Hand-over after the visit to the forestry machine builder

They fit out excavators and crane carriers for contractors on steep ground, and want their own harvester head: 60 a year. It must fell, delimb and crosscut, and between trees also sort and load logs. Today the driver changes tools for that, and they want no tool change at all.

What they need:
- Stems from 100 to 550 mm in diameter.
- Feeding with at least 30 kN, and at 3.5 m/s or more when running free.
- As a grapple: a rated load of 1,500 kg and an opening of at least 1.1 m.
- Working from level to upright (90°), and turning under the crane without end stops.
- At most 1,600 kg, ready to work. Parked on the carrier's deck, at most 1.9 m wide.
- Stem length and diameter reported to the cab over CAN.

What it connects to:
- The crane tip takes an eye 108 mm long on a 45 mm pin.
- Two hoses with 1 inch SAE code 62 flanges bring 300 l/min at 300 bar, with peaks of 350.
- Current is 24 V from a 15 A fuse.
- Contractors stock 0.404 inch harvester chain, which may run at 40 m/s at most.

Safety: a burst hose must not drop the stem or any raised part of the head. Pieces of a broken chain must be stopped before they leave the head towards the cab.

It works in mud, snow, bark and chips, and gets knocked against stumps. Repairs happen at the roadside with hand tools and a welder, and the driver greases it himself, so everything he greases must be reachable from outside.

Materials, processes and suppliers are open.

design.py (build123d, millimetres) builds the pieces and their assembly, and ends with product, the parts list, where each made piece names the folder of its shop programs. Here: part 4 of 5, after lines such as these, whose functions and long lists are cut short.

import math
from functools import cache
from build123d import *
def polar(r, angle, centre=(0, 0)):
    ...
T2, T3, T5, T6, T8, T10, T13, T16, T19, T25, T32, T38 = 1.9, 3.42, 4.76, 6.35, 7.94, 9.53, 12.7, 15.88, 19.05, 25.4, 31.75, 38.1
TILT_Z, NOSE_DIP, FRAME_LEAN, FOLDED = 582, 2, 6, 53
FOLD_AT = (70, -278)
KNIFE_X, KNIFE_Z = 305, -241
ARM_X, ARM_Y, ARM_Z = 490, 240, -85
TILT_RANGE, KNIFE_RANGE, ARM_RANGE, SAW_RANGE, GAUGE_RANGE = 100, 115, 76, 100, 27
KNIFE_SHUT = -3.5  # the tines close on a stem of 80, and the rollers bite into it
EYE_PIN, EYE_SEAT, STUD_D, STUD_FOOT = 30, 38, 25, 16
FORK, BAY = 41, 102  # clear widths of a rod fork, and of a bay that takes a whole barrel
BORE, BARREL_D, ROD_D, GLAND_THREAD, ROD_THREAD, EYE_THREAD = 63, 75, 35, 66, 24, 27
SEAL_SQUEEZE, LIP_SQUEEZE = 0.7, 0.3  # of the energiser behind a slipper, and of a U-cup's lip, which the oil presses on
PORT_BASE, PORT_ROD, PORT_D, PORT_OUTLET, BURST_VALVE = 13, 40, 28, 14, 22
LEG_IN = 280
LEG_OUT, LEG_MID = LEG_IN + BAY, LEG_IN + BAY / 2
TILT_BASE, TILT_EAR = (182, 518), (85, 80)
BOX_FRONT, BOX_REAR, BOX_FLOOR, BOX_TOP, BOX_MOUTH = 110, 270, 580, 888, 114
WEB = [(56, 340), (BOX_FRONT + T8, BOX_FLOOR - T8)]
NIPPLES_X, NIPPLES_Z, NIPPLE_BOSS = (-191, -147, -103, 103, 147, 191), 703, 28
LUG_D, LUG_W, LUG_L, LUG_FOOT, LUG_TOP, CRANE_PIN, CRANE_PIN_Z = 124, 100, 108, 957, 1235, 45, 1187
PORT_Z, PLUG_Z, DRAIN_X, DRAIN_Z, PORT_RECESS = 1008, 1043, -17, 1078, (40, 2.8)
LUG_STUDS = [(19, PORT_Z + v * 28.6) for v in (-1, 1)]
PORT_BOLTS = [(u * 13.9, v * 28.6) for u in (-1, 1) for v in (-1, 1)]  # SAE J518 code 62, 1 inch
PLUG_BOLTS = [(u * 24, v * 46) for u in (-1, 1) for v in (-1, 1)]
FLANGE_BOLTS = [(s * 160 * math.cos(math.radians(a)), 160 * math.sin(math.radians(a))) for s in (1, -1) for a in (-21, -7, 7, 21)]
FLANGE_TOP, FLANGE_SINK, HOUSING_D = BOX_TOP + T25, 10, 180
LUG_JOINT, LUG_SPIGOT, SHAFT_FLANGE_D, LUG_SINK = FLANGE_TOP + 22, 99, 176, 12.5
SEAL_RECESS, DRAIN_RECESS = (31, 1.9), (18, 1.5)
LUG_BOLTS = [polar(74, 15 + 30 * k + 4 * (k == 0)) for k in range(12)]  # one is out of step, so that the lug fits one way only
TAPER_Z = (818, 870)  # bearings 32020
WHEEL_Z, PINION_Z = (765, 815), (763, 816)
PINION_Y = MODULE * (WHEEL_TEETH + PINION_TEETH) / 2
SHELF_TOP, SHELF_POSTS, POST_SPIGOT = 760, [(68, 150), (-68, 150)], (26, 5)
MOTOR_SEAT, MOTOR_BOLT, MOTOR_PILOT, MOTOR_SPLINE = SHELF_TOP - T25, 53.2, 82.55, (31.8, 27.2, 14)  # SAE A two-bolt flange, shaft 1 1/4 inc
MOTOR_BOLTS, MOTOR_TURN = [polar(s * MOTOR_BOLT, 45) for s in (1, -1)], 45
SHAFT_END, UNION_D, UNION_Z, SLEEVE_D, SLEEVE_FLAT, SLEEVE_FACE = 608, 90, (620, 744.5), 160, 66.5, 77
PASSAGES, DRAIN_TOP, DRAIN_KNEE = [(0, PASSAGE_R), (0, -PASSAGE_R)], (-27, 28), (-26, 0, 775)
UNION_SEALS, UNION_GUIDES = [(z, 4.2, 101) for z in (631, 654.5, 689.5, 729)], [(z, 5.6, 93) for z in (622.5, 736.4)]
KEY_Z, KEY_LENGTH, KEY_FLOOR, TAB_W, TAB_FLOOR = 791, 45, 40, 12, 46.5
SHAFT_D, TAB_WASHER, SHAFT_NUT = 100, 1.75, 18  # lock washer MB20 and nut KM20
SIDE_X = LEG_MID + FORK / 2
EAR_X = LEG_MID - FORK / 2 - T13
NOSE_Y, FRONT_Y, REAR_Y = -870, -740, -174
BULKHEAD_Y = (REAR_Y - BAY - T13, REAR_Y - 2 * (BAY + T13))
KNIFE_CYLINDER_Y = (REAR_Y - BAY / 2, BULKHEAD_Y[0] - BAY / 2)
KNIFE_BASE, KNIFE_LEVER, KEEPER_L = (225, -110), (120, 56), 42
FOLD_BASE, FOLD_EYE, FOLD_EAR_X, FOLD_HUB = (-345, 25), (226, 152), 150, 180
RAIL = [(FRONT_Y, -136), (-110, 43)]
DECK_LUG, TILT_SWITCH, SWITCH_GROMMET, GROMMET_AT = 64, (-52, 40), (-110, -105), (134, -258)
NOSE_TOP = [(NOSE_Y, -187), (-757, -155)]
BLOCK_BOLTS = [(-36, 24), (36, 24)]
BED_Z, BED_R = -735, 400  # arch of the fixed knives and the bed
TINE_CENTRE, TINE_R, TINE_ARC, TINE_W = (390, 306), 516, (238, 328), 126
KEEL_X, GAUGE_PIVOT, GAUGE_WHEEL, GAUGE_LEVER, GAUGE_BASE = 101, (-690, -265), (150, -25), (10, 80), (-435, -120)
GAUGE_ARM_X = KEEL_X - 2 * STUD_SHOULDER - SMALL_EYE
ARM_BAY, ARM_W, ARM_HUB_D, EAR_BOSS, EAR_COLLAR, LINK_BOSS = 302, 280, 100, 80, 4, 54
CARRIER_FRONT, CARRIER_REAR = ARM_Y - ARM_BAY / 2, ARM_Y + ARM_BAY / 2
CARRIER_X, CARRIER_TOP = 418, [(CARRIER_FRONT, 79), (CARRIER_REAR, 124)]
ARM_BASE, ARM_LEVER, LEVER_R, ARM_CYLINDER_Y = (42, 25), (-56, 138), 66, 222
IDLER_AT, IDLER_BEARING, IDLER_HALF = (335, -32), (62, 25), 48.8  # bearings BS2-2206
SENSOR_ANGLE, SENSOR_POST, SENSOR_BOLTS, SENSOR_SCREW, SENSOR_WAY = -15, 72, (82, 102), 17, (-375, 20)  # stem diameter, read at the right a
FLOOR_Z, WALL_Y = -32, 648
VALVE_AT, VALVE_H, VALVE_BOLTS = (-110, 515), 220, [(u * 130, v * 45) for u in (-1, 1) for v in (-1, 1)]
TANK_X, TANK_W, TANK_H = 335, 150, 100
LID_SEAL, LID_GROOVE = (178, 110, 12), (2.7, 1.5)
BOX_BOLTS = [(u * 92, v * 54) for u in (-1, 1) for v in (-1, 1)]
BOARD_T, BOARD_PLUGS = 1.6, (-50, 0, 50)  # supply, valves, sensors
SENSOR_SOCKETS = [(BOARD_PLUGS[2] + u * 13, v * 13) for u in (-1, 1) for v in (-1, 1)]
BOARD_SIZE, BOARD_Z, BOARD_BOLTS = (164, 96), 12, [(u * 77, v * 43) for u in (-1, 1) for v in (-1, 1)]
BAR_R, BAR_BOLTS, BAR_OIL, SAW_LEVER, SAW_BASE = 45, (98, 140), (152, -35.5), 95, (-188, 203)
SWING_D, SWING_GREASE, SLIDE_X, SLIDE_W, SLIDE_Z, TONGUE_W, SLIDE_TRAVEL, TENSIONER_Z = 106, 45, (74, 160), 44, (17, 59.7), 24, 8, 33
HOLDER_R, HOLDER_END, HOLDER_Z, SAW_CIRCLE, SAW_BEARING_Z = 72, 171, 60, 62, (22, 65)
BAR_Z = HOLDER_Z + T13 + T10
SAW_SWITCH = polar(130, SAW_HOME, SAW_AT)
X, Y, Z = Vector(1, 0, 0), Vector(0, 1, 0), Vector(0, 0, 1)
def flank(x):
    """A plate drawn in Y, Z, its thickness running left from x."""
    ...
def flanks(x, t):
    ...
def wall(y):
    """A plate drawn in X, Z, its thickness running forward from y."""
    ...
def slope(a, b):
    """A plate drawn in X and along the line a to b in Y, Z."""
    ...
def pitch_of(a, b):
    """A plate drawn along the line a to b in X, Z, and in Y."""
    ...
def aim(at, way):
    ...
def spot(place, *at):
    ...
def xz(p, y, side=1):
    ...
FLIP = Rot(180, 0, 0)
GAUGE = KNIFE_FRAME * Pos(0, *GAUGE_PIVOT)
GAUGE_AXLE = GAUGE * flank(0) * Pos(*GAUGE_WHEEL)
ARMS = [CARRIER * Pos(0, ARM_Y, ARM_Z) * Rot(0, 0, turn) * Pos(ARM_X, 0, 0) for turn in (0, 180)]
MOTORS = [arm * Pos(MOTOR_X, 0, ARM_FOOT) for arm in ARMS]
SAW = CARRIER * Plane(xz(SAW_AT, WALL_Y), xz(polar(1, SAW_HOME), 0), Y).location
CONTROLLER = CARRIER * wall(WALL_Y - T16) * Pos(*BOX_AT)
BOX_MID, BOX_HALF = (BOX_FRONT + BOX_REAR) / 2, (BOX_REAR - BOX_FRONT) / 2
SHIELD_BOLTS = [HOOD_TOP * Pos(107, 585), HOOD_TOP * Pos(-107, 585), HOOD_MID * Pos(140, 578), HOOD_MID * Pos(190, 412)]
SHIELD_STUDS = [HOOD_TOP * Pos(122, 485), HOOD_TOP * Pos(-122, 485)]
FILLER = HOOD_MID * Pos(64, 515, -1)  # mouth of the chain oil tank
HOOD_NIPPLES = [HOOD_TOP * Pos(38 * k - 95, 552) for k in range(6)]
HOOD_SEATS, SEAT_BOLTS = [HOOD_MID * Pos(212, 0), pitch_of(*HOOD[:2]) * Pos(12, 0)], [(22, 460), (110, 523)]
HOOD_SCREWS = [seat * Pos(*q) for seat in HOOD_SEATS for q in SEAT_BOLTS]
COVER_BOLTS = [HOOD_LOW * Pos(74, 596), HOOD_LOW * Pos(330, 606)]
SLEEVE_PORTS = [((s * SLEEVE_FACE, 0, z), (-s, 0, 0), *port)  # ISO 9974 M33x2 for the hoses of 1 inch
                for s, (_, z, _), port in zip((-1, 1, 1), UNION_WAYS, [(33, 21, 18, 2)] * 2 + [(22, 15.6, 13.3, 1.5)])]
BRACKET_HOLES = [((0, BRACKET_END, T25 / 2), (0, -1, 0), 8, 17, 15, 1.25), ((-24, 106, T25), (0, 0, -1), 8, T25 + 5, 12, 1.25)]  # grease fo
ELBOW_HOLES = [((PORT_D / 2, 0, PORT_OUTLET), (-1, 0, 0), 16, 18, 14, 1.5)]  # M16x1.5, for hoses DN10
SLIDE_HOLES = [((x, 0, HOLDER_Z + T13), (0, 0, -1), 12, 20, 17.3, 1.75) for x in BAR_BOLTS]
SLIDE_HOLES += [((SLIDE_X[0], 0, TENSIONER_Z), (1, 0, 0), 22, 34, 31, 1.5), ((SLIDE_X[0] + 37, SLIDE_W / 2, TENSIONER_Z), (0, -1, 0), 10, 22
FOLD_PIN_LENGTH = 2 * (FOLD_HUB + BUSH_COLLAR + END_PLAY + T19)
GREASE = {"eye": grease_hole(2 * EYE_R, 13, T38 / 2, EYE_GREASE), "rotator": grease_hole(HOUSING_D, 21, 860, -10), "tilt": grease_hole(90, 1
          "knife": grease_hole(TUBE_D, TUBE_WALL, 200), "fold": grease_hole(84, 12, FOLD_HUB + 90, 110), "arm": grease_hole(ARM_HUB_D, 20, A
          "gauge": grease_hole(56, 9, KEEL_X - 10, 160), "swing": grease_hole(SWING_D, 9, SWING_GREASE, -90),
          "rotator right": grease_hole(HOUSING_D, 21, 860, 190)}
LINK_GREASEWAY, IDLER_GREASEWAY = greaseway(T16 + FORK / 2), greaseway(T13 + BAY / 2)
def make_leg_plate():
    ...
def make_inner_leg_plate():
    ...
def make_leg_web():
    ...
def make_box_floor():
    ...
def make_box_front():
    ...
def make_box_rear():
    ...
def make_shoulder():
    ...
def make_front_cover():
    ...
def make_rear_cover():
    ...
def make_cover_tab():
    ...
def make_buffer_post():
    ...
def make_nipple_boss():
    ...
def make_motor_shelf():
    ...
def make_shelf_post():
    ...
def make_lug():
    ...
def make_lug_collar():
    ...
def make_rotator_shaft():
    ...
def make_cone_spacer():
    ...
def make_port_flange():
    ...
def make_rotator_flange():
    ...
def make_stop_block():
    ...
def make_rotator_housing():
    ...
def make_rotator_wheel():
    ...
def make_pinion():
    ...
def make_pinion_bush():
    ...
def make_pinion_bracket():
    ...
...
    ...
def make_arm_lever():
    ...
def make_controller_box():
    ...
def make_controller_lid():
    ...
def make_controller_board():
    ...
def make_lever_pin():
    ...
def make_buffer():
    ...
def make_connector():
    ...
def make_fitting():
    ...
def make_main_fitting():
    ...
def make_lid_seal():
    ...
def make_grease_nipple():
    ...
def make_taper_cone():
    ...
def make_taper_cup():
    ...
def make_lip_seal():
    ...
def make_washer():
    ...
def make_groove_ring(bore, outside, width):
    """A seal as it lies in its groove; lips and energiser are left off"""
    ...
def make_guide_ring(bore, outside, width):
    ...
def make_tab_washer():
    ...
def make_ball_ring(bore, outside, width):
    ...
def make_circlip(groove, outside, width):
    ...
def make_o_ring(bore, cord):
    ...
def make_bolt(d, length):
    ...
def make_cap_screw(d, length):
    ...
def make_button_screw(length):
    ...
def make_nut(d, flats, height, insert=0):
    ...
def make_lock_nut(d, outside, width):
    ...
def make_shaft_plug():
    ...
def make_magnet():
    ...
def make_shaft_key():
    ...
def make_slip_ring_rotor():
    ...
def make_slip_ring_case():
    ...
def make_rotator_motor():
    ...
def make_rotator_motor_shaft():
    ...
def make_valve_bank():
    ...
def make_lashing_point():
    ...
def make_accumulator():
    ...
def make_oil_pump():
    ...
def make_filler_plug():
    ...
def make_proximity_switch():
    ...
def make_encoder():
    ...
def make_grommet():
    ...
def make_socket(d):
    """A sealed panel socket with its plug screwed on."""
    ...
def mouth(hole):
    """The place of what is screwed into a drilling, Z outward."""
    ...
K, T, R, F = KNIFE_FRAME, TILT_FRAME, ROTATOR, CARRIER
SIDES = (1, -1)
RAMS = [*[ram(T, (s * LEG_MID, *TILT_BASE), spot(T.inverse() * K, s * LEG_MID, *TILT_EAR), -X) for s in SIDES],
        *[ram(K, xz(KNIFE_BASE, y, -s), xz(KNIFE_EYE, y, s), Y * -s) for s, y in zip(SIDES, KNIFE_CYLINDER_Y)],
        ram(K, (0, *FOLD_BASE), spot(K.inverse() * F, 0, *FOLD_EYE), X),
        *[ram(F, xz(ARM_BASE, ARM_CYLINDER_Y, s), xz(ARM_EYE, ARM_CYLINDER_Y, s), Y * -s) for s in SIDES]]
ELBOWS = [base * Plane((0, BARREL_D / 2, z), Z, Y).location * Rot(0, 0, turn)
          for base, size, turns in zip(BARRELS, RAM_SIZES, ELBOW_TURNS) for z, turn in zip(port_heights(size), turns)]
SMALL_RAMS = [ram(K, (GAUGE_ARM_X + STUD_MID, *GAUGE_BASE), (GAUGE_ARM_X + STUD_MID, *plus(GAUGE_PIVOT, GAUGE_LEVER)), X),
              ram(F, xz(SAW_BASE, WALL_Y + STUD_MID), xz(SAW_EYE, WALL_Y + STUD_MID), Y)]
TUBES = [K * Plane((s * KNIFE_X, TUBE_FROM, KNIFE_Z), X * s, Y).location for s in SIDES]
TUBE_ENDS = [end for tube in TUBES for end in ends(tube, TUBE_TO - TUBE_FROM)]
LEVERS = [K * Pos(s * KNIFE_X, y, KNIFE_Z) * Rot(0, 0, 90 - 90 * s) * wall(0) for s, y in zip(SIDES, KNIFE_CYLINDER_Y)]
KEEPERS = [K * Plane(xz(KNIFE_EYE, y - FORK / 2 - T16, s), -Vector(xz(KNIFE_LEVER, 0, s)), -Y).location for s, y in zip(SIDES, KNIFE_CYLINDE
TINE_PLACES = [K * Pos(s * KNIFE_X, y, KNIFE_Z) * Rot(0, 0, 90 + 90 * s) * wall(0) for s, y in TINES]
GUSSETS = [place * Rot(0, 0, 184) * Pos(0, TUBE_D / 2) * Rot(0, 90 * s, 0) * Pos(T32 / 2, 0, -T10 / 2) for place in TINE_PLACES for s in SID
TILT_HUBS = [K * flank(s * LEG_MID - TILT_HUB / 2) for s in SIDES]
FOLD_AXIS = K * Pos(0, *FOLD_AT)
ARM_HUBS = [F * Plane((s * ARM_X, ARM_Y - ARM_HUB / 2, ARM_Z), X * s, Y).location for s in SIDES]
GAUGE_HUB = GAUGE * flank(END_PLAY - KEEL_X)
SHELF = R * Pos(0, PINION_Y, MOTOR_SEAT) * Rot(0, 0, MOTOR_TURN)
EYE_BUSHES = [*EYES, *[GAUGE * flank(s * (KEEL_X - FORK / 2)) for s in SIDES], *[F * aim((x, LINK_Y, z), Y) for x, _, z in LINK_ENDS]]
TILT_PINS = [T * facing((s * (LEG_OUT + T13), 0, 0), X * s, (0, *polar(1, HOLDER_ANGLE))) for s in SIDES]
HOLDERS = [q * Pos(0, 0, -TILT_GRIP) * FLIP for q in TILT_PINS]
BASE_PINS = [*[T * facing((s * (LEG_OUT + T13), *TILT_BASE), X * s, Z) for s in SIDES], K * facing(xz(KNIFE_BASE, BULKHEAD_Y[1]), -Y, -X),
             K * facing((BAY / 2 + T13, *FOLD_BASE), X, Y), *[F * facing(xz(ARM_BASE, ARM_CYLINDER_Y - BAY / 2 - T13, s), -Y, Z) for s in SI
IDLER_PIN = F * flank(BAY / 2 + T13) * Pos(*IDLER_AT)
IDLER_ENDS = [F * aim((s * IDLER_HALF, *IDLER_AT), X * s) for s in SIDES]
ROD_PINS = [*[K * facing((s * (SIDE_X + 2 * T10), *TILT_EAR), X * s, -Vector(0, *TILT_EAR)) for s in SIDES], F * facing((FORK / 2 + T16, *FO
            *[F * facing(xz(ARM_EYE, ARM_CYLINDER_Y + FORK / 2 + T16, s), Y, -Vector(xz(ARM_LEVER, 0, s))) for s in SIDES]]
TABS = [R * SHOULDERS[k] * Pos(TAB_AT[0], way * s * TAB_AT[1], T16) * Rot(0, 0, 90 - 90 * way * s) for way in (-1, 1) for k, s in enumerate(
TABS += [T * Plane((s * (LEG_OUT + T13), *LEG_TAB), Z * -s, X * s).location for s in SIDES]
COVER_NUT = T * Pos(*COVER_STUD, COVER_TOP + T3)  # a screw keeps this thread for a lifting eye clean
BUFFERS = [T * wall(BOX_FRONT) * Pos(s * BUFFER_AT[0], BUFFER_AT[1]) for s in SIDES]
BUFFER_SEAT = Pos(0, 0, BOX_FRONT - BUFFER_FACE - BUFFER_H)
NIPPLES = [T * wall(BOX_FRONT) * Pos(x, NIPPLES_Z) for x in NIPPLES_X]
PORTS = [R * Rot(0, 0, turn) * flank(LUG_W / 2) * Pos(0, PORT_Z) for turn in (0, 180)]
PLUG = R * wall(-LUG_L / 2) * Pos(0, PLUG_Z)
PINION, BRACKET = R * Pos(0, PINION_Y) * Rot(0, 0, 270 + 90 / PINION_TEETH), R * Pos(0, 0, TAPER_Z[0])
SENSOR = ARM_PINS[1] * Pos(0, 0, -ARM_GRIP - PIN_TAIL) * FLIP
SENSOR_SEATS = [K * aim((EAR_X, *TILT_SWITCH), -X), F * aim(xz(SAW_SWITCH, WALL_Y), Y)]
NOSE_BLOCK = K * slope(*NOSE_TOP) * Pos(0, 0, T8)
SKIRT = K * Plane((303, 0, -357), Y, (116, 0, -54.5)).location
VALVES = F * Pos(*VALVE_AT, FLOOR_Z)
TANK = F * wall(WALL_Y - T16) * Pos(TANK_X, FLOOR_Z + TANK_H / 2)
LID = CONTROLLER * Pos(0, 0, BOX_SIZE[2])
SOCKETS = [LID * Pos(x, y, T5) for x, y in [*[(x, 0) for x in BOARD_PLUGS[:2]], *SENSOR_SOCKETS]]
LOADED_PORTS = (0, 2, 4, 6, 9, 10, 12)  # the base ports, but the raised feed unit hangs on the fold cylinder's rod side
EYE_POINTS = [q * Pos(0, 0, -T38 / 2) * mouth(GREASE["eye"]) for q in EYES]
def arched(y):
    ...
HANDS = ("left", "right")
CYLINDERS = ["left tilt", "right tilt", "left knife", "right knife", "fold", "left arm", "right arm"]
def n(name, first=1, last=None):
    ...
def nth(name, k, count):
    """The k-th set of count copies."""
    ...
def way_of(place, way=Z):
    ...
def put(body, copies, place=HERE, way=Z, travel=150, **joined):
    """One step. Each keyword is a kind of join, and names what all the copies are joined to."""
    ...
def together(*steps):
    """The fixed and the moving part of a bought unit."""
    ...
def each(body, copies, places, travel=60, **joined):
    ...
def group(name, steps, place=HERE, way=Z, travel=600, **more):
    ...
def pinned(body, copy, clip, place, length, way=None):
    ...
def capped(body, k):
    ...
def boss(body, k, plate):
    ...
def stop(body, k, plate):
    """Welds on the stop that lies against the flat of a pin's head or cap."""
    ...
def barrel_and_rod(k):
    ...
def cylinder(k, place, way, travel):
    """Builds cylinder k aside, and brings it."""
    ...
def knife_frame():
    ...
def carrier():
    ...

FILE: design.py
def tilt_frame():
    b, floor, walls, shaft = "tilt frame", "Box floor-1", "Box front-1, Box rear-1", "Rotator shaft-1"
    steps = [put(b, floor), put(b, walls, T, weld=floor), put(b, n("Shoulder", 1, 2), T, weld=walls)]
    for k, s in enumerate(SIDES, 1):
        outer, inner = f"Leg plate-{k}", f"Inner leg plate-{k}"
        steps += [put(b, inner, T, -Z, weld=floor), boss(b, 3 * k - 2, inner), put(b, outer, T, X * s, weld=f"{floor}, {walls}, Shoulder-{k}"),
                  boss(b, k + 1, outer), stop(b, k + 1, outer), put(b, n("Leg web", k), T, -Y, weld=f"{outer}, {inner}")]
    steps.append(put(b, n("Buffer post", 1, 2) + n("Nipple boss", 1, 6), T, -Y, weld="Box front-1"))
    lug = [put("lug", "Lug-1"), put("lug", "Lug collar-1", T, -Z, weld="Lug-1"), put("lug", n("Lug seal", 1, 2) + n("Drain seal"), T, -Z, 40)]
    cones = [together(put(b, n("Taper cup", k), T, Z * s, 80, press="Rotator housing-1"), put("lug", n("Taper cone", k), press=shaft)) for k, s in ((1, -1), (2, 1))]
    union = [put(b, "Union sleeve-1"), put(b, n("Union seal", 1, 4), T), *[put(b, n("Union guide", k), T, Z * s, 20) for k, s in ((1, -1), (2, 1))]]
    blanks = [step for k, place in enumerate(PORTS) for step in (*group(f"port blank {k + 1}", [put("lug", n("Port flange", k + 1)), put("lug", n("Port seal", k + 1), place, -Z, 10)], place, Z, 30),
                                                                 put("lug", nth("Port screw", k, 4), place, Z, 40))]
    rotator = [put(b, "Rotator flange-1"), put(b, "Rotator housing-1", T, weld="Rotator flange-1"), put(b, "Stop block-1", T, -Y, weld="Rotator flange-1"),
               put(b, "Pinion bracket-1", T, Y, weld="Rotator housing-1"), put(b, "Pinion bush-1", T, -Z, 60, press="Pinion bracket-1"),
               cones[0], put("lug", "Cone spacer-1", T, Z, 80), cones[1], put(b, "Lip seal-1", T, Z, 30, press="Rotator housing-1"),
               *group("rotator shaft", [put("lug", shaft), put("lug", "Shaft plug-1", T, -Z, 40)], T, Z, 340), put("lug", "Shaft key-1", T, X, 100),
               *group("lug", lug, T, Z, 40), put("lug", n("Lug screw", 1, 12), T, Z, 40),
               *[put("lug", copy, T, -Z, 220) for copy in ("Rotator wheel-1", "Tab washer-1", "Shaft nut-1")],
               *group("union", union, T, -Z, 150), put("lug", "Union circlip-1", T, -Z, 15, clamp=shaft), together(put("lug", "Slip ring rotor-1", T, -Z, 30), put(b, "Slip ring case-1")),
               put("pinion", "Pinion-1", T, -Z, 100), put(b, n("Shelf post", 1, 2), T, -Z, 80), put(b, "Motor shelf-1", T, -Z, 60), put(b, n("Shelf screw", 1, 2), T, -Z, 130),
               together(put(b, "Rotator motor-1", T, -Z, 90), put("pinion", "Rotator motor shaft-1")), put(b, n("Rotator motor screw", 1, 2), T, -Z, 140),
               *blanks, put("lug", "Connector-1", PLUG), put("lug", n("Small screw", 1, 4), PLUG, Z, 40), put("lug", n("Fitting") + n("Lug bolt", 1, 2), T, Y, 40)]
    fittings = [put(b, copy, T, [Vector(port[1]) * -40, Z * -200]) for copy, port in zip(n("Main fitting", 1, 2) + n("Fitting", 2), SLEEVE_PORTS)]  # up through the floor
    covers = [[put(b, cover), *each(b, n("Cover tab", first, last), TABS[first - 1:], 30, weld=cover)] for cover, first, last in (("Front cover-1", 1, 2), ("Rear cover-1", 3, 6))]
    return [*steps, *group("rotator", rotator, T, Z, 340), put(b, n("Small screw", 5, 6), T, -Z, 40),
            put(b, n("Flange screw", 1, 8), T, Z, 50), *fittings, put(b, n("Grease nipple", 1, 6), T, -Y, 30),
            *group("front cover", covers[0], T, -Y, 150), *group("rear cover", [*covers[1], put(b, "Cover nut-1", T, Z, 30, weld="Rear cover-1")], T, Y, 220),
            *each(b, n("Cover washer", 1, 7), [*TABS, COVER_NUT]), *each(b, n("Cover screw", 1, 7), [*TABS, COVER_NUT]),
            put(b, n("Buffer", 1, 2), T, -Y, 60), put(b, n("Buffer screw", 1, 2), T, -Y, 70)]


ORDER = [*knife_frame(), *group("feed unit", carrier(), K, Y - Z * 0.3, 500), put("carrier", "Fold pin-1", K, X, 440), *capped("carrier", 4), *capped("carrier", 5),
         *pinned("carrier", "Rod pin-3", "Pin circlip-10", F * flank(0), 75, [Z * 90, Y * 300]),
         *group("deck", [put("knife frame", "Deck-1"), put("knife frame", "Hump-1", K, weld="Deck-1")], K, Z, 300),
         *each("knife frame", n("Deck screw", 1, 4), [K * q for q in deck_screws()]),
         *[step for k in (1, 2) for step in (*cylinder(k - 1, T, Z, 300), *pinned("knife frame", n("Rod pin", k), n("Pin circlip", 7 + k), ROD_PINS[k - 1], 75))],
         *group("tilt frame", tilt_frame(), K, Z - Y * 0.5, 900),
         *[step for k in (1, 2) for step in (put("tilt frame", n("Tilt pin", k), TILT_PINS[k - 1], Z, 160), put("tilt frame", n("Axle holder", k), HOLDERS[k - 1], X, 20),
                                             put("tilt frame", nth("Holder screw", k - 1, 2), HOLDERS[k - 1], Z, 25),
                                             *pinned("tilt frame", n("Base pin", k), n("Pin circlip", k), BASE_PINS[k - 1], 135))]]


# ---------------------------------------------------------------- motion

def hinge(name, on, moves, place, way, *limits):
    return {"name": name, "type": "hinge", "on": on, "moves": moves, "at": spot(place), "axis": way_of(place, way)} | ({"range": limits} if limits else {})

# Hinges that cylinders work: the ends of the range, the cylinder's base, the pivot, the lever, its angle as drawn, and its sense
LINKAGES = {"left tilt": ((0, TILT_RANGE), TILT_BASE, (0, 0), TILT_EAR, NOSE_DIP - FRAME_LEAN, -1), "fold": ((0, FOLDED), FOLD_BASE, FOLD_AT, FOLD_EYE, FOLDED, -1),
            "left arm": ((0, ARM_RANGE), ARM_BASE, (ARM_X, ARM_Z), ARM_LEVER, 0, -1),
            **{f"{hand} knife": ((KNIFE_SHUT, KNIFE_RANGE), (-KNIFE_BASE[0], KNIFE_BASE[1]), (KNIFE_X, KNIFE_Z), KNIFE_LEVER, 0, 1) for hand in HANDS}}


def stroke(name, angle):
    """How far a rod runs out to turn its hinge by angle."""
    _, base, pivot, (x, y), drawn, sense = LINKAGES[name]
    start, end = (math.dist(base, polar(math.hypot(x, y), math.degrees(math.atan2(y, x)) + drawn + sense * a, pivot)) for a in (0, angle))
    return round(end - start, 1)


def swing(**angles):
    cylinders = {"tilt": ["left tilt"], "fold": ["fold"], "arms": ["left arm"], "knives": ["left knife", "right knife"]}
    return {f"{name} rod": stroke(name, angle) for axis, angle in angles.items() for name in cylinders[axis]}


JOINTS = [hinge("rotator", "lug", "tilt frame", R * Pos(0, 0, BOX_TOP), Z), hinge("pinion", "tilt frame", "pinion", SHELF, Z),
          hinge("tilt", "tilt frame", "knife frame", K, -X), hinge("fold", "knife frame", "carrier", F, -X),
          hinge("gauge arm", "knife frame", "gauge arm", GAUGE, X, 0, GAUGE_RANGE), hinge("gauge wheel", "gauge arm", "gauge wheel", GAUGE_AXLE, Z),
          hinge("idler", "carrier", "idler", F * Pos(0, *IDLER_AT), X), hinge("saw swing", "carrier", "saw", SAW, Z, 0, SAW_RANGE),
          hinge("saw chain", "carrier", "sprocket", SAW, Z), hinge("chain tension", "saw", "bar", SAW * Pos(BAR_BOLTS[0], 0, HOLDER_Z), X, -SLIDE_TRAVEL, SLIDE_TRAVEL) | {"type": "slide"}]
for k, (hand, s) in enumerate(zip(HANDS, SIDES)):
    JOINTS += [hinge(f"{hand} knife", "knife frame", f"{hand} knife", TUBES[k], Z * -s),
               hinge(f"{hand} arm", "carrier", f"{hand} arm", ARMS[k], Y), hinge(f"{hand} roller", f"{hand} arm", f"{hand} roller", MOTORS[k], Z * s)]
JOINTS.append(hinge("link", "left arm", "link", EYE_BUSHES[-2], Z))
LOOPS = [{"between": ["link", "right arm"], "at": spot(EYE_BUSHES[-1]), "axis": way_of(F, Y)}]
for name, (base, eye), on, works in zip(
        [*CYLINDERS, "gauge", "saw"], RAMS + SMALL_RAMS,
        ["tilt frame"] * 2 + ["knife frame"] * 3 + ["carrier"] * 2 + ["knife frame", "carrier"],
        ["knife frame"] * 2 + ["left knife", "right knife", "carrier", "left arm", "right arm", "gauge arm", "saw"]):
    limits = sorted(stroke(name, end) for end in LINKAGES[name][0]) if name in LINKAGES else ()
    JOINTS += [hinge(f"{name} barrel", on, f"{name} barrel", base, X), hinge(f"{name} rod", f"{name} barrel", f"{name} rod", base, Z, *limits) | {"type": "slide"}]
    LOOPS.append({"between": [f"{name} rod", works], "at": spot(eye), "axis": way_of(eye, X)})

# The brake of the seven large cylinders is hydraulic: pilot-operated checks lock them, and a burst valve on the port that holds each load shuts if its hose breaks.
# Each section of the valve bank limits its own pressure, and its port reliefs open at a sixth more.
# Rotator, 190 bar: the gears' flanks have 1300 MPa, 1400 at the peak. Saw: 37.8 m/s at its valve section's stop, and a cut of 650. Saw swing and chain tensioner have 65 bar.
# The measuring wheel has 30 bar, and the accumulator on its line lets it follow the stem. The large cylinders do their work pushing; they pull with 69% of that.
PUSH = [bar / 10 * math.pi * BORE ** 2 / 4 for bar in (210, 210, 210, 210, 300, 250, 250)]
DRIVES = [{"joint": joint, "by": by, "rated": rated, "peak": peak, "speed": speed, "brake": joint.endswith(" rod")} for joint, by, rated, peak, speed in (
    ("rotator", ["Rotator motor-1", "Rotator motor shaft-1"], 2500, 2950, 120),
    *[(f"{name} rod", [barrel_and_rod(k)[0], f"Piston-{k + 1}"], round(PUSH[k], -3), round(PUSH[k] * 7 / 6, -3), speed)
      for k, (name, speed) in enumerate(zip(CYLINDERS, (130, 130, 220, 220, 200, 175, 175)))],
    ("left roller", ["Feed motor-1", "Feed motor shaft-1"], 3700, 4300, 1090), ("right roller", ["Feed motor-2", "Feed motor shaft-2"], 3700, 4300, 1090),
    ("saw swing", ["Small barrel-2", "Small rod-2"], 400, 470, 75), ("saw chain", ["Saw motor-1", "Saw motor shaft-1"], 70, 95, 44200),
    ("gauge arm", ["Small barrel-1", "Small rod-1"], 200, 230, 60), ("chain tension", ["Chain tensioner-1", "Tensioner plunger-1"], 730, 850, 20))]


# ---------------------------------------------------------------- hoses and cables

FRAMES = {"lug": R, "tilt frame": T, "knife frame": K, "carrier": F, "left arm": F, "right arm": F}
OUTLETS = [elbow * mouth(ELBOW_HOLES[0]) * Pos(0, 0, BURST_VALVE * (k in LOADED_PORTS)) for k, elbow in enumerate(ELBOWS)]
UNION_PORTS = [R * mouth(port) * Pos(0, 0, 42) for port in SLEEVE_PORTS]
GAUGE_PORTS, SWING_PORTS = ([base * aim(way * 24 + Z * z, way) for z in (50, 185)] for (base, _), way in zip(SMALL_RAMS, (-X, -Y)))
SUPPLY_PLUG, VALVE_PLUG, *SENSOR_PLUGS = (q * Pos(0, 0, 30) for q in SOCKETS)
HEADERS = [CONTROLLER * Pos(x, y, BOARD_Z + BOARD_T) for x, y in [*[(x, 0) for x in BOARD_PLUGS[:2]], *[(BOARD_PLUGS[2] + (x - BOARD_PLUGS[2]) / 3, y / 3) for x, y in SENSOR_SOCKETS]]]
BOX_LINES, HOOD_LINES = [q * Pos(0, 0, -T13) * FLIP for q in NIPPLES], [F * q * FLIP * Pos(0, 0, NIPPLE_BOSS) for q in HOOD_NIPPLES]
GROMMET_WAY = (REAR_Y - 16, REAR_Y - 3, REAR_Y + T19 + 4, REAR_Y + T19 + 17)
FOLD_LOOP = [(-106, 81), (-52, 45), (44, 96), (87, 125)]
GUARD_BAND, GUARD_YELLOW = 21, "#f2a91e plastic"
# Bundles in spiral guard: body, diameter, centre line, and wrapped lengths (from, to, pitch)
BUNDLES = [("tilt frame", 78, [(219, 132, 485), (227, 58, 372), (227, -54, 239), (232, -137, 129), (245, -152, 30)], [(125, 470, 24), (496, 560, 27)]),
           ("tilt frame", 42, [(160, 128, 520), (124, 26, 349), (135, -85, 250), (166, -128, 130)], [(0, 490, 23.5)]),
           ("tilt frame", 66, [(-190, 150, 500), (-158, 80, 372), (-158, -13, 275), (-158, -122, 150), (-170, -160, 70)], [(10, 160, 42), (215, 540, 24)]),
           ("tilt frame", 56, [(-203, 14, 328), (-218, -108, 238), (-240, -168, 133), (-244, -160, 50)], [(0, 275, 24), (285, 365, 42)]),
           *[(f"{hand} arm", 58, [(s * 440, 305, 28), (s * 522, 310, 0), (s * 580, 304, -65)], [(0, 180, 25)]) for hand, s in zip(HANDS, SIDES)]]


def centre_line(bundle):
    return Edge.make_spline([Vector(p) for p in BUNDLES[bundle][2]])


def strand(bundle, across, up):
    """Points of a hose that lies in a bundle, beside its centre line."""
    line, side = centre_line(bundle), X if bundle < 4 else Y
    count = round(line.length / 80)
    return [tuple(line @ (k / count) + side * across + side.cross(line % (k / count)) * up) for k in range(count + 1)]


def guard(bundle):
    """The turns of a spiral guard, as rings"""
    (body, d, _, lengths), line = BUNDLES[bundle], centre_line(bundle)
    starts = [first + pitch * k for first, last, pitch in lengths for k in range(int((last - first - GUARD_BAND) / pitch) + 1)]
    return [{"d": d, "finish": GUARD_YELLOW if bundle < 4 else "black plastic",
             "through": [[body, spot(FRAMES[body], *line @ u), way_of(FRAMES[body], line % u)] for u in (s / line.length, (s + GUARD_BAND) / line.length)]}
            for s in starts if s + GUARD_BAND < line.length]


def valve(way, u, v):
    """A port on the valve bank's front, rear, top or return end."""
    return F * aim((u, VALVE_AT[1] + 60 * way.Y, v) if way.Y else (u, v, FLOOR_Z + VALVE_H) if way.Z else (VALVE_AT[0] + 159.5, u, v), way)


def fold_loop(x):
    """A line's slack for the fold: a loop that hangs before the hub and rolls out as the feed unit goes down."""
    return ["carrier", *[(x, y, z) for y, z in FOLD_LOOP]]


def hose(d, *route):
    """A route of body names, each followed by its points. It starts and ends with the place of a port, Z outward."""
    # Its crimped ends, the ties that bundle it and the sleeves where it passes a plate are left off
    stations, ports = [], [item for item in route if isinstance(item, Location)]
    for item in route:
        if isinstance(item, str):
            body = item
        else:
            stations.append((body, Vector(spot(item) if isinstance(item, Location) else spot(FRAMES[body], *item))))
    chords = [(b - a).normalized() for (_, a), (_, b) in zip(stations, stations[1:])]
    ways = [way_of(ports[0]), *(list((a + b).normalized()) for a, b in zip(chords, chords[1:])), way_of(ports[1], -Z)]
    return {"d": d, "finish": "black rubber", "through": [[body, tuple(at), way] for (body, at), way in zip(stations, ways)]}


# Each line is as long as it is drawn here. Its bows are its slack, and draw straight as the head tilts up, the arms close and the saw swings out.
CABLES = [  # under the covers
    # Pressure, return and drain
    hose(36, "tilt frame", UNION_PORTS[0], (-180, 183, 651), (-211, 168, 594), *strand(2, -6, 0), "carrier", (-185, 76, 334), (-186, 68, 261), (-174, 107, 200), (-152, 204, 165), (-190, 340, 186), valve(-Y, -210, 165)),
    hose(36, "tilt frame", UNION_PORTS[1], (190, 186, 688), (235, 172, 622), *strand(0, 16, 0), "carrier", (273, 68, 254), (272, 120, 164), (253, 261, 141), (210, 400, 179), valve(X, 520, 165)),
    hose(25, "tilt frame", UNION_PORTS[2], (170, 186, 627), (202, 174, 583), *strand(0, -19, 0), "carrier", (213, 70, 249), (164, 154, 164), (162, 310, 156), (134, 432, 165), valve(X, 478, 168)),
    # Rotator
    hose(16, "tilt frame", SHELF * Rot(0, 0, -MOTOR_TURN) * aim((-42, 0, -65), -X), (-96, 317, 657), (-155, 258, 654), (-212, 200, 597), (-235, 148, 490), *strand(3, 9, 9), "carrier", (-236, 86, 236), (-213, 223, 139), (-236, 350, 163), valve(-Y, -242, 175)),
    hose(16, "tilt frame", SHELF * Rot(0, 0, -MOTOR_TURN) * aim((-42, 0, -95), -X), (-97, 311, 633), (-155, 252, 632), (-216, 210, 580), (-248, 160, 489), *strand(3, -9, 9), "carrier", (-258, 108, 241), (-245, 228, 150), (-250, 351, 148), valve(-Y, -258, 155)),
    # Tilt cylinders
    hose(16, "left tilt barrel", OUTLETS[0], "tilt frame", (317, 236, 567), (317, 181, 656), (240, 139, 678), (175, 140, 578), *strand(1, 9, 0), "carrier", (170, 163, 303), (105, 234, 218), (-9, 358, 198), valve(-Y, -40, 175)),
    hose(16, "left tilt barrel", OUTLETS[1], "tilt frame", (344, 210, 381), (360, 228, 482), (343, 233, 580), (303, 202, 680), (214, 154, 681), (162, 146, 591), *strand(1, -9, 0), "carrier", (150, 158, 302), (96, 226, 197), (26, 310, 181), (-23, 383, 166), valve(-Y, -40, 155)),
    hose(16, "right tilt barrel", OUTLETS[2], "tilt frame", (-319, 240, 560), (-310, 193, 644), (-239, 156, 661), (-187, 138, 566), (-204, 100, 446), *strand(3, 9, -9), "carrier", (-221, 80, 274), (-205, 200, 219), (-140, 280, 190), (-79, 364, 170), valve(-Y, -60, 175)),
    hose(16, "right tilt barrel", OUTLETS[3], "tilt frame", (-338, 210, 384), (-360, 223, 480), (-344, 233, 577), (-319, 200, 674), (-264, 150, 672), (-223, 137, 558), (-226, 100, 448), *strand(3, -9, -9), "carrier", (-276, 104, 290), (-220, 161, 215), (-163, 213, 214), (-43, 335, 188), valve(-Y, -60, 155)),
    # Knife cylinders
    hose(16, "left knife barrel", OUTLETS[4], "knife frame", (-104, -158, -187), *fold_loop(-94), (-108, 189, 134), (-142, 324, 162), valve(-Y, -160, 175)),
    hose(16, "left knife barrel", OUTLETS[5], "knife frame", (-20, -223, -199), (-69, -180, -208), *fold_loop(-76), (-85, 183, 175), (-158, 313, 165), valve(-Y, -180, 175)),
    hose(16, "right knife barrel", OUTLETS[6], "knife frame", (60, -290, -200), (-41, -240, -225), (-97, -165, -221), *fold_loop(-112), (-133, 190, 136), (-151, 320, 149), valve(-Y, -160, 155)),
    hose(16, "right knife barrel", OUTLETS[7], "knife frame", (-100, -260, -200), (-117, -169, -200), *fold_loop(-130), (-155, 189, 137), (-166, 325, 141), valve(-Y, -180, 155)),
    # Fold and measuring wheel cylinders
    hose(16, "fold barrel", OUTLETS[8], "knife frame", (32, -170, -57), (32, -128, -108), (41, -143, -225), *fold_loop(41), (59, 170, 134), (57, 298, 164), (0, 375, 192), valve(-Y, -20, 178)),
    hose(16, "fold barrel", OUTLETS[9], "knife frame", (-40, -89, -64), (-37, -122, -138), (-41, -138, -233), *fold_loop(-41), (-59, 168, 134), (-70, 326, 186), valve(-Y, -100, 175)),
    hose(10, "gauge barrel", GAUGE_PORTS[0], "knife frame", (-5, -452, -151), (3, -338, -213), (44, -240, -228), (76, -167, -202), *fold_loop(76), (82, 190, 122), (62, 330, 165), valve(-Y, 20, 178)),
    hose(10, "gauge barrel", GAUGE_PORTS[1], "knife frame", (-11, -576, -173), (-17, -418, -205), (12, -292, -243), (59, -219, -237), (88, -159, -219), *fold_loop(88), (96, 190, 121), (76, 330, 165), valve(-Y, 38, 178)),
    # Arm cylinders and feed motors
    hose(16, "left arm barrel", OUTLETS[10], "carrier", (133, 305, -26), (120, 339, -14), (52, 384, 59), valve(-Y, 30, 66)),
    hose(16, "left arm barrel", OUTLETS[11], "carrier", (262, 326, 32), (183, 343, 55), (151, 349, 60), (85, 368, 70), valve(-Y, 38, 88)),
    hose(16, "right arm barrel", OUTLETS[12], "carrier", (-139, 308, -12), (-123, 372, 40), (-117, 408, 47), valve(-Y, -120, 42)),
    hose(16, "right arm barrel", OUTLETS[13], "carrier", (-249, 302, -35), (-164, 350, -1), (-143, 405, 23), valve(-Y, -140, 30)),
    hose(26, "left arm", MOTORS[0] * Pos(-42, 5, 116), *strand(4, -14, 0)[::-1], "carrier", (342, 298, -3), (236, 300, -29), (132, 301, 27), (45, 310, 82), (-13, 359, 91), valve(-Y, -30, 80)),
    hose(26, "left arm", MOTORS[0] * Pos(-20, 26, 116), *strand(4, 14, 0)[::-1], "carrier", (355, 350, 19), (276, 367, -4), (171, 323, -16), (68, 306, 36), (14, 362, 77), valve(-Y, 0, 80)),
    hose(26, "right arm", MOTORS[1] * Pos(-42, -5, 116), *strand(5, -14, 0)[::-1], "carrier", (-359, 274, 61), (-230, 296, 69), (-190, 331, 68), (-172, 384, 64), valve(-Y, -178, 55)),
    hose(26, "right arm", MOTORS[1] * Pos(-20, -26, 116), *strand(5, 14, 0)[::-1], "carrier", (-347, 288, 11), (-270, 293, 1), (-224, 323, 14), (-202, 376, 37), valve(-Y, -210, 55)),
    # Case drains of the feed and saw motors
    hose(10, "left arm", MOTORS[0] * Pos(2, 8, 116), *strand(4, 0, -21)[::-1], "carrier", (342, 318, 47), (229, 337, 9), (110, 328, 71), (36, 405, 91), valve(-Y, 22, 104)),
    hose(10, "right arm", MOTORS[1] * Pos(2, -8, 116), *strand(5, 0, 21)[::-1], "carrier", (-316, 299, 82), (-203, 341, 87), (-167, 401, 82), valve(-Y, -160, 80)),
    hose(10, "carrier", SAW * aim((-46, 0, -90), -X), (76, 555, 147), (117, 518, 240), (64, 502, 260), valve(Z, 28, 528)),
    # Grease lines from the front nipples: tilt cylinders, rotator bearings, the pinion's bush and the gear teeth
    hose(4, "tilt frame", BOX_LINES[0], (-232, 156, 711), (-345, 151, 691), (-361, 213, 620), (-346, 223, 576), "right tilt barrel", EYE_POINTS[1]),
    hose(4, "tilt frame", BOX_LINES[5], (229, 155, 713), (345, 151, 691), (361, 213, 620), (346, 222, 577), "left tilt barrel", EYE_POINTS[0]),
    hose(4, "tilt frame", BOX_LINES[4], (148, 150, 731), (147, 166, 810), (121, 185, 853), R * mouth(GREASE["rotator"])),
    hose(4, "tilt frame", BOX_LINES[1], (-148, 150, 731), (-147, 160, 810), (-121, 169, 853), R * mouth(GREASE["rotator right"])),
    hose(4, "tilt frame", BOX_LINES[3], (105, 151, 719), (122, 200, 760), (105, 270, 785), (105, 355, 800), (53, 386, 813), (9, 390, 824), BRACKET * mouth(BRACKET_HOLES[0])),
    hose(4, "tilt frame", BOX_LINES[2], (-107, 154, 718), (-122, 223, 791), (-100, 270, 850), (-50, 293, 872), BRACKET * mouth(BRACKET_HOLES[1])),
    # Grease lines from the hood's nipples: arm cylinders, idler, fold rod, fold hub and saw swing
    hose(4, "carrier", HOOD_LINES[0], (-88, 522, 295), (-102, 445, 260), (-110, 432, 110), (-106, 394, 50), (-99, 325, 4), (-74, 283, -30), (-9, 243, -42), "right arm barrel", EYE_POINTS[6]),
    hose(4, "carrier", HOOD_LINES[3], (-2, 500, 296), (49, 428, 275), (62, 433, 124), (67, 397, 71), (86, 322, 18), (70, 284, -27), (11, 240, -40), "left arm barrel", EYE_POINTS[5]),
    hose(4, "carrier", HOOD_LINES[4], (64, 524, 294), (76, 446, 257), (75, 447, 134), (73, 427, 91), (66, 377, 82), (101, 347, 31), (97, 340, -19), IDLER_PIN * mouth(IDLER_GREASEWAY[0])),
    hose(4, "carrier", HOOD_LINES[2], (-19, 527, 298), (-10, 400, 290), (0, 298, 216), "fold rod", EYE_POINTS[11]),
    hose(4, "carrier", HOOD_LINES[5], (133, 523, 296), (137, 400, 284), (135, 250, 135), (135, 80, 115), (135, 10, 80), (135, -55, 45), "knife frame", (125, -50, -250), (106, -25, -185), (92, 36, -190), FOLD_AXIS * flank(-FOLD_HUB) * mouth(GREASE["fold"])),
    hose(4, "carrier", HOOD_LINES[1], (-44, 565, 303), (-27, 595, 339), (-41, 641, 330), (60, 675, 291), (170, 690, 272), (243, 693, 222), (235, 693, 170), "saw", SAW * mouth(GREASE["swing"])),
    # Saw motor, swing cylinder, tensioner and chain oil
    hose(22, "carrier", SAW * aim((18, -32, -156), -Y), (216, 482, 209), (157, 461, 306), (56, 466, 292), valve(Z, 20, 470)),
    hose(22, "carrier", SAW * aim((-15, -32, -156), -Y), (168, 516, 231), (80, 519, 304), (-20, 497, 265), valve(Z, -45, 490)),
    hose(10, "saw barrel", SWING_PORTS[0], "carrier", (-133, 677, 126), (-99, 650, 105), valve(Y, -90, 110)),
    hose(10, "saw barrel", SWING_PORTS[1], "carrier", (-20, 677, 120), (-52, 668, 96), (-80, 637, 99), valve(Y, -70, 110)),
    hose(8, "bar", SAW * mouth(SLIDE_HOLES[3]), "carrier", (138, 685, -27), (40, 693, -22), (-60, 686, 59), (-80, 647, 87), valve(Y, -80, 94)),
    hose(6, "carrier", TANK * aim((-30, TANK_H / 2 + 62, 60), Y), (302, 599, 170), (302, 656, 161), (340, 683, 113), (380, 674, 25), (345, 663, -38), (275, 667, -22), "bar", SAW * aim((*BAR_OIL, BAR_Z - T10), -Z)),
    hose(8, "carrier", TANK * aim((-51, TANK_H / 2 + 45, 60), -X), (198, 570, 136), (120, 566, 158), valve(X, 564, 165)),
    # Supply and CAN, solenoids, saw switch, tilt switch, diameter sensor and encoder, and the pigtails inside the controller
    hose(10, "lug", PLUG * Pos(0, 0, 14) * FLIP, (0, -20, 1047), (0, -1, 1030), (0, -1, 980), (-1, 1, 901), R * Pos(0, 0, SHAFT_END)),
    hose(10, "tilt frame", R * Pos(0, 0, BOX_FLOOR) * FLIP, (-17, 160, 536), (-82, 115, 555), (-149, 137, 551), *strand(2, 20, 0), "carrier", (-138, 93, 311), (-117, 137, 240), (-89, 291, 235), (-55, 450, 251), SUPPLY_PLUG),
    hose(13, "carrier", VALVE_PLUG, (1, 516, 239), valve(Z, 2, 500)),
    hose(4.5, "carrier", F * aim(xz(SAW_SWITCH, WALL_Y + SLIDE_Z[0] - 33), -Y), (225, 599, 30), (205, 590, 190), (110, 525, 240), (70, 530, 242), SENSOR_PLUGS[2]),
    hose(4.5, "knife frame", K * aim((LEG_IN + 34, *TILT_SWITCH), X), (335, -60, 25), (333, -107, -96), *[(EAR_X + x, *SWITCH_GROMMET) for x in (T19 + 4, T13 / 2, -8)], (200, -106, -118), (129, -91, -161),
         *fold_loop(112), (112, 200, 125), (100, 400, 200), (70, 490, 266), SENSOR_PLUGS[3]),
    hose(4.5, "carrier", SENSOR * aim((23, 0, 3), X), (-430, 434, -50), (-378, 443, 7), *[xz(SENSOR_WAY, CARRIER_REAR + y) for y in (T25, 0)], (-344, 365, 22), (-239, 378, 31), (-226, 422, 33), (-244, 438, 131), (-182, 441, 222), (0, 470, 234), SENSOR_PLUGS[0]),
    hose(4.5, "gauge arm", GAUGE_AXLE * aim((0, 26, 86), Y), "knife frame", (80, -500, -226), (60, -390, -240), (70, -280, -255), (120, -222, -257), *[xz(GROMMET_AT, y) for y in GROMMET_WAY], (109, -92, -246),
         *fold_loop(102), (104, 200, 125), (80, 400, 200), (42, 490, 266), SENSOR_PLUGS[1]),
    *[hose(d, "carrier", socket * Pos(0, 0, -6) * FLIP, header) for d, socket, header in zip((8, 10, 3, 3, 3, 3), SOCKETS, HEADERS)],
    *[turn for bundle in range(len(BUNDLES)) for turn in guard(bundle)]]


if __name__ == "__main__":
    assembly = Compound(children=[
        *[T * q * make_leg_plate() for q in flanks(LEG_OUT, T13)],  # Leg plate
        *[T * q * make_inner_leg_plate() for q in flanks(LEG_IN - T13, T13)],  # Inner leg plate
        *[T * slope(*WEB) * Pos(s * LEG_MID, 0) * make_leg_web() for s in SIDES],  # Leg web
        T * Pos(0, BOX_MID, BOX_FLOOR - T8) * make_box_floor(),  # Box floor-1
        T * wall(BOX_FRONT + T13) * make_box_front(),  # Box front-1
        T * wall(BOX_REAR) * make_box_rear(),  # Box rear-1
        *[R * Rot(0, 0, turn) * make_shoulder() for turn in (0, 180)],  # Shoulder
        T * make_front_cover(),  # Front cover-1
        T * make_rear_cover(),  # Rear cover-1
        *[q * make_cover_tab() for q in TABS],  # Cover tab
        *[q * Pos(0, 0, T5) * make_washer() for q in TABS],  # Cover washer
        *[q * Pos(0, 0, T5 + 2.5) * make_bolt(12, 20) for q in TABS],  # Cover screw
        COVER_NUT * make_nut(12, 18, 10.8),  # Cover nut-1
        COVER_NUT * Pos(0, 0, 10.8) * make_washer(),  # Cover washer-7
        COVER_NUT * Pos(0, 0, 10.8 + 2.5) * make_bolt(12, 20),  # Cover screw-7
        *[q * make_buffer_post() for q in BUFFERS],  # Buffer post
        *[q * BUFFER_SEAT * make_buffer() for q in BUFFERS],  # Buffer
        *[q * BUFFER_SEAT * Pos(0, 0, 14) * make_cap_screw(12, 30) for q in BUFFERS],  # Buffer screw
        *[q * make_nipple_boss() for q in NIPPLES + [F * q * FLIP for q in HOOD_NIPPLES]],  # Nipple boss
        *[q * Pos(0, 0, NIPPLE_BOSS) * make_grease_nipple() for q in NIPPLES],  # Grease nipple

        R * make_lug(),  # Lug-1
        R * make_lug_collar(),  # Lug collar-1
        R * make_rotator_shaft(),  # Rotator shaft-1
        *[R * Pos(*q, LUG_JOINT + SEAL_RECESS[1] / 2) * make_o_ring(26, 2.5) for q in PASSAGES],  # Lug seal
        R * Pos(*DRAIN_TOP, LUG_JOINT + DRAIN_RECESS[1] / 2) * make_o_ring(14, 2),  # Drain seal-1
        *[R * aim((x, LUG_L / 2, z), Y) * make_bolt(10, 12) for x, z in LUG_STUDS],  # Lug bolt
        *[R * Pos(*q, LUG_FOOT - LUG_SINK) * make_cap_screw(12, 25) for q in LUG_BOLTS],  # Lug screw
        *[q * make_port_flange() for q in PORTS],  # Port flange
        *[q * Pos(0, 0, PORT_RECESS[1] / 2) * make_o_ring(33, 3.5) for q in PORTS],  # Port seal
        *[q * Pos(u, v, T8) * make_bolt(12, 20) for q in PORTS for u, v in PORT_BOLTS],  # Port screw
        PLUG * make_connector(),  # Connector-1
        *[PLUG * Pos(u, v, 8) * make_cap_screw(5, 16) for u, v in PLUG_BOLTS],  # Small screw
        R * aim((DRAIN_X, LUG_L / 2, DRAIN_Z), Y) * make_fitting(),  # Fitting-1
        R * mouth(SLEEVE_PORTS[2]) * make_fitting(),  # Fitting-2
        *[R * mouth(port) * make_main_fitting() for port in SLEEVE_PORTS[:2]],  # Main fitting
        R * Pos(*DRAIN_KNEE[:2], SHAFT_END) * FLIP * make_shaft_plug(),  # Shaft plug-1
        R * Pos(0, 0, BOX_TOP) * make_rotator_flange(),  # Rotator flange-1
        R * Pos(0, -126, BOX_TOP) * make_stop_block(),  # Stop block-1
        R * make_rotator_housing(),  # Rotator housing-1
        BRACKET * make_pinion_bracket(),  # Pinion bracket-1
        *[R * Pos(x, y, FLANGE_TOP - FLANGE_SINK) * make_cap_screw(16, 30) for x, y in FLANGE_BOLTS],  # Flange screw
        *[R * Pos(0, 0, z) * make_taper_cone() for z in TAPER_Z],  # Taper cone
        *[R * Pos(0, 0, z) * make_taper_cup() for z in TAPER_Z],  # Taper cup
        R * make_cone_spacer(),  # Cone spacer-1
        R * Pos(0, 0, FLANGE_TOP - 10.5) * make_lip_seal(),  # Lip seal-1
        R * make_rotator_wheel(),  # Rotator wheel-1
        R * flank(KEY_FLOOR) * Pos(0, KEY_Z) * make_shaft_key(),  # Shaft key-1
        R * Pos(0, 0, WHEEL_Z[0] - TAB_WASHER) * make_tab_washer(),  # Tab washer-1
        R * Pos(0, 0, WHEEL_Z[0] - TAB_WASHER - SHAFT_NUT) * make_lock_nut(SHAFT_D, 130, SHAFT_NUT),  # Shaft nut-1
        R * make_union_sleeve(),  # Union sleeve-1
        *[R * Pos(0, 0, z + 0.1) * make_groove_ring(UNION_D - 2 * SEAL_SQUEEZE, d, width - 0.2) for z, width, d in UNION_SEALS],  # Union seal
        *[R * Pos(0, 0, z + 0.05) * make_guide_ring(UNION_D + 0.02, d, width - 0.1) for z, width, d in UNION_GUIDES],  # Union guide
        R * Pos(0, 0, UNION_Z[0] - 3.2) * make_circlip(86.5, 98, 3),  # Union circlip-1
        R * Pos(0, 0, SHAFT_END) * make_slip_ring_rotor(),  # Slip ring rotor-1
        R * Pos(0, 0, SHAFT_END) * make_slip_ring_case(),  # Slip ring case-1
        *[R * Pos(s * 18, 0, BOX_FLOOR - T8) * FLIP * make_cap_screw(5, 16) for s in SIDES],  # Small screw
        PINION * make_pinion(),  # Pinion-1
        BRACKET * Pos(0, PINION_Y) * make_pinion_bush(),  # Pinion bush-1
        *[R * Pos(*q, SHELF_TOP) * make_shelf_post() for q in SHELF_POSTS],  # Shelf post
        R * Pos(0, 0, MOTOR_SEAT) * make_motor_shelf(),  # Motor shelf-1
        *[R * Pos(*q, MOTOR_SEAT) * FLIP * make_cap_screw(16, 110) for q in SHELF_POSTS],  # Shelf screw
        SHELF * make_rotator_motor(),  # Rotator motor-1
        PINION * Pos(0, 0, MOTOR_SEAT) * make_rotator_motor_shaft(),  # Rotator motor shaft-1
        *[SHELF * Pos(s * MOTOR_BOLT, 0, -15) * FLIP * make_cap_screw(12, 30) for s in SIDES],  # Rotator motor screw

        K * flank(SIDE_X) * make_left_side_plate(),  # Left side plate-1
        K * flank(-SIDE_X - T10) * make_right_side_plate(),  # Right side plate-1
        *[K * q * make_side_doubler() for q in flanks(SIDE_X + T10, T10)],  # Side doubler
        *[K * q * make_inner_ear() for q in flanks(EAR_X, T13)],  # Inner ear
        *[K * slope(*RAIL) * Pos(s * LEG_MID, 0, -T10) * make_side_rail() for s in SIDES],  # Side rail
        K * wall(FRONT_Y) * make_front_bearing_plate(),  # Front bearing plate-1
        K * wall(REAR_Y + T19) * make_rear_bearing_plate(),  # Rear bearing plate-1
        K * wall(BULKHEAD_Y[0] + T13) * make_middle_bulkhead(),  # Middle bulkhead-1
        K * wall(BULKHEAD_Y[1] + T13) * make_front_bulkhead(),  # Front bulkhead-1
        *[K * q * make_keel() for q in flanks(KEEL_X, T10)],  # Keel
        *[K * q * Pos(y, 0) * make_bed_rib() for y in KNIFE_CYLINDER_Y for q in flanks(KEEL_X, T13)],  # Bed rib
        arched(REAR_Y + T19) * make_bed(),  # Bed-1
        *[K * q * make_fold_ear() for q in flanks(FOLD_EAR_X, T19)],  # Fold ear
        *[K * q * make_fold_bracket() for q in flanks(BAY / 2, T13)],  # Fold bracket
        *[q * make_tilt_hub() for q in TILT_HUBS],  # Tilt hub
        FOLD_AXIS * flank(-FOLD_HUB) * make_fold_hub(),  # Fold hub-1
        K * wall(NOSE_Y + T13) * make_nose_plate(),  # Nose plate-1
        K * wall(NOSE_Y) * make_nose_doubler(),  # Nose doubler-1
        K * flank(-T13 / 2) * Pos(NOSE_Y - T10, BED_Z + BED_R) * make_nose_gusset(),  # Nose gusset-1
        K * slope(*NOSE_TOP) * make_nose_top(),  # Nose top-1
        K * make_left_cheek(),  # Left cheek-1
        K * make_right_cheek(),  # Right cheek-1
        *[K * wall(NOSE_Y) * Pos(s * 203, -228) * make_lashing_point() for s in SIDES],  # Lashing point
        SKIRT * make_skirt(),  # Skirt-1
        SKIRT * Pos(FRONT_Y + 22, 40, T8) * make_bolt(10, 20),  # Skirt screw-1
        SKIRT * Pos(FRONT_Y + 22, 40) * FLIP * make_nut(10, 16, 8.4, 3),  # Lock nut-1
        arched(NOSE_Y + T13) * make_fixed_knife(),  # Fixed knife-1
        arched(-54) * make_fixed_knife(),  # Rear knife-1
        *[K * q * make_knife_bracket() for q in flanks(215, T16)],  # Knife bracket
        NOSE_BLOCK * make_nose_block(),  # Nose block-1
        *[NOSE_BLOCK * Pos(u, v) * make_block_sleeve() for u, v in BLOCK_BOLTS],  # Block sleeve
        *[NOSE_BLOCK * Pos(u, v, 10) * make_cap_screw(10, 30) for u, v in BLOCK_BOLTS],  # Block screw
        *[NOSE_BLOCK * Pos(u, v, -T8) * FLIP * make_nut(10, 16, 8.4, 3) for u, v in BLOCK_BOLTS],  # Lock nut
        K * make_deck(),  # Deck-1
        K * make_hump(),  # Hump-1
        *[K * q * Pos(0, 0, -T13) * make_deck_lug() for q in deck_screws()],  # Deck lug
        *[K * q * Pos(0, 0, T5) * make_button_screw(16) for q in deck_screws()],  # Deck screw
        K * aim((LEG_IN + 4, *TILT_SWITCH), X) * make_proximity_switch(),  # Tilt switch-1
        K * aim(xz(GROMMET_AT, REAR_Y + T19), Y) * make_grommet(),  # Grommet-1
        K * aim((EAR_X, *SWITCH_GROMMET), -X) * make_grommet(),  # Grommet-2
        F * aim(xz(SENSOR_WAY, CARRIER_REAR + T25), Y) * make_grommet(),  # Grommet-3
        *[q * make_nut(18, 24, 4) for q in SENSOR_SEATS],  # Sensor nut

        *[q * make_knife_tube() for q in TUBES],  # Knife tube
        *[q * FLIP * make_knife_hub() for q in TUBE_ENDS],  # Knife hub
        *[q * Plane((0, 0, z), KNIFE_LEVER, Z).location * make_knife_lever() for q in LEVERS for z in (FORK / 2, -FORK / 2 - T16)],  # Knife lever
        *[q * Pos(0, 0, -T32 / 2) * make_tine_rib() for q in TINE_PLACES],  # Tine rib
        *[q * Pos(*TINE_CENTRE) * Rot(0, 0, sum(TINE_ARC) / 2) * make_tine_blade() for q in TINE_PLACES],  # Tine blade
        *[q * make_tine_gusset() for q in GUSSETS],  # Tine gusset
        *[q * make_lever_pin() for q in KEEPERS],  # Lever pin
        *[q * make_keeper() for q in KEEPERS],  # Keeper
        *[q * Pos(KEEPER_L, 0, T6) * make_bolt(10, 20) for q in KEEPERS],  # Keeper screw

        K * flank(GAUGE_ARM_X - T19) * make_gauge_anchor(),  # Gauge anchor-1
        GAUGE * flank(GAUGE_ARM_X - T19) * make_gauge_arm(),  # Gauge arm-1
        GAUGE_HUB * make_gauge_hub(),  # Gauge hub-1
        GAUGE_AXLE * make_gauge_housing(),  # Gauge housing-1
        GAUGE_AXLE * make_gauge_shaft(),  # Gauge shaft-1
        GAUGE_AXLE * make_gauge_spacer(),  # Gauge spacer-1
        GAUGE_AXLE * Pos(0, 0, -T13 / 2) * make_gauge_wheel(),  # Gauge wheel-1
        *[GAUGE_AXLE * Pos(0, 0, z) * make_ball_ring(20, 27, 12) for z in (14, 44)],  # Gauge inner ring
        *[GAUGE_AXLE * Pos(0, 0, z) * make_ball_ring(27.6, 42, 12) for z in (14, 44)],  # Gauge outer ring
        GAUGE_AXLE * Pos(0, 0, 56) * make_lock_nut(20, 27, 6),  # Gauge nut-1
        GAUGE_AXLE * Pos(0, 0, 59) * make_magnet(),  # Magnet-1
        GAUGE_AXLE * Pos(0, 0, 78) * make_encoder(),  # Encoder-1

        F * wall(CARRIER_FRONT) * make_carrier_front(),  # Carrier front-1
        F * wall(CARRIER_FRONT + T25) * make_carrier_doubler(),  # Carrier doubler-1
        F * wall(CARRIER_REAR + T25) * make_carrier_rear(),  # Carrier rear-1
        F * slope(*CARRIER_TOP) * make_carrier_top(),  # Carrier top-1
        *[F * pitch_of((s * CARRIER_X, 124), (s * 541, -50)) * Pos(0, 0, -T6 * (s > 0)) * make_carrier_cheek() for s in SIDES],  # Carrier cheek
        *[F * q * make_carrier_ear() for q in flanks(FOLD_PIN_LENGTH / 2 - T19, T19)],  # Carrier ear
        *[F * aim((s * ARM_X, ARM_Y + way * (ARM_BAY / 2 + T25), ARM_Z), Y * way) * make_ear_boss() for way in (-1, 1) for s in SIDES],  # Ear boss
        *[F * q * make_fold_lug() for q in flanks(FORK / 2, T16)],  # Fold lug
        F * wall(ARM_CYLINDER_Y - BAY / 2) * make_front_anchor(),  # Front anchor-1
        F * wall(ARM_CYLINDER_Y + BAY / 2 + T13) * make_rear_anchor(),  # Rear anchor-1
        *[F * q * make_idler_bracket() for q in flanks(BAY / 2, T13)],  # Idler bracket
        F * aim((0, *IDLER_AT), X) * make_idler(),  # Idler-1
        F * aim((0, *IDLER_AT), X) * make_idler_spacer(),  # Idler spacer-1
        *[q * FLIP * make_ball_ring(EYE_PIN, 44, IDLER_BEARING[1]) for q in IDLER_ENDS],  # Idler inner ring
        *[q * FLIP * make_ball_ring(44.6, *IDLER_BEARING) for q in IDLER_ENDS],  # Idler outer ring
        *[q * make_ball_ring(EYE_PIN + 0.1, 42, 2) for q in IDLER_ENDS],  # Idler shim
        F * Pos(0, 0, FLOOR_Z - T16) * make_floor(),  # Floor-1
        TANK * make_oil_tank(),  # Oil tank-1
        TANK * aim((-30, TANK_H / 2, 60), Y) * make_oil_pump(),  # Oil pump-1
        F * FILLER * make_filler_neck(),  # Filler neck-1
        F * FILLER * make_filler_plug(),  # Filler plug-1
        F * wall(WALL_Y) * make_saw_wall(),  # Saw wall-1
        *[F * q * Pos(0, 0, -T13) * make_hood_seat() for q in HOOD_SEATS],  # Hood seat
        F * make_shot_guard(),  # Shot guard-1
        F * make_hood(),  # Hood-1
        F * make_hood_back(),  # Hood back-1
        F * make_shield(),  # Shield-1
        F * make_saw_cover(),  # Saw cover-1
        *[F * q * Pos(0, 0, T8) * make_button_screw(20) for q in HOOD_SCREWS],  # Hood screw
        *[F * q * Pos(0, 0, T8 + T3) * make_bolt(12, 25) for q in SHIELD_BOLTS],  # Shield screw
        *[F * q * Pos(0, 0, T8 + T5) * make_bolt(12, 25) for q in COVER_BOLTS],  # Shield screw
        *[F * q * FLIP * make_nut(12, 18, 10.8) for q in SHIELD_BOLTS + COVER_BOLTS],  # Hood nut
        *[F * q * Pos(0, 0, T8 + T3) * make_bolt(20, 30) for q in SHIELD_STUDS],  # Shield bolt
        *[F * q * FLIP * make_nut(20, 30, 18) for q in SHIELD_STUDS],  # Weld nut
        *[F * q * Pos(0, 0, T8) * make_grease_nipple() for q in HOOD_NIPPLES],  # Grease nipple
        VALVES * make_valve_bank(),  # Valve bank-1
        *[VALVES * Pos(u, v, -T16) * FLIP * make_bolt(12, 35) for u, v in VALVE_BOLTS],  # Valve screw
        VALVES * Pos(-20, 0, VALVE_H) * make_accumulator(),  # Accumulator-1
        CONTROLLER * make_controller_box(),  # Controller box-1
        CONTROLLER * Pos(0, 0, BOARD_Z) * make_controller_board(),  # Controller board-1
        *[CONTROLLER * Pos(u, v, BOARD_Z + BOARD_T) * make_cap_screw(3, 8) for u, v in BOARD_BOLTS],  # Board screw
        LID * Pos(0, 0, -LID_GROOVE[1] / 2) * make_lid_seal(),  # Lid seal-1
        LID * make_controller_lid(),  # Controller lid-1
        *[LID * Pos(u, v, T5) * make_cap_screw(6, 60) for u, v in BOX_BOLTS],  # Controller screw
        *[q * make_socket(25) for q in SOCKETS[:2]],  # Power socket
        *[q * make_socket(16) for q in SOCKETS[2:]],  # Sensor socket

        *[q * make_arm_hub() for q in ARM_HUBS],  # Arm hub
        *[q * wall(T16 / 2 - s * (ARM_W - T16) / 2) * make_arm_front_plate() for q, s in zip(ARMS, SIDES)],  # Arm front plate
        *[q * wall(T16 / 2 + s * (ARM_W - T16) / 2) * make_arm_rear_plate() for q, s in zip(ARMS, SIDES)],  # Arm rear plate
        *[q * Plane((0, s * (ARM_CYLINDER_Y - ARM_Y) + y, 0), xz(ARM_LEVER, 0), -Y).location * make_arm_lever() for q, s in zip(ARMS, SIDES) for y in (-FORK / 2, FORK / 2 + T16)],  # Arm lever
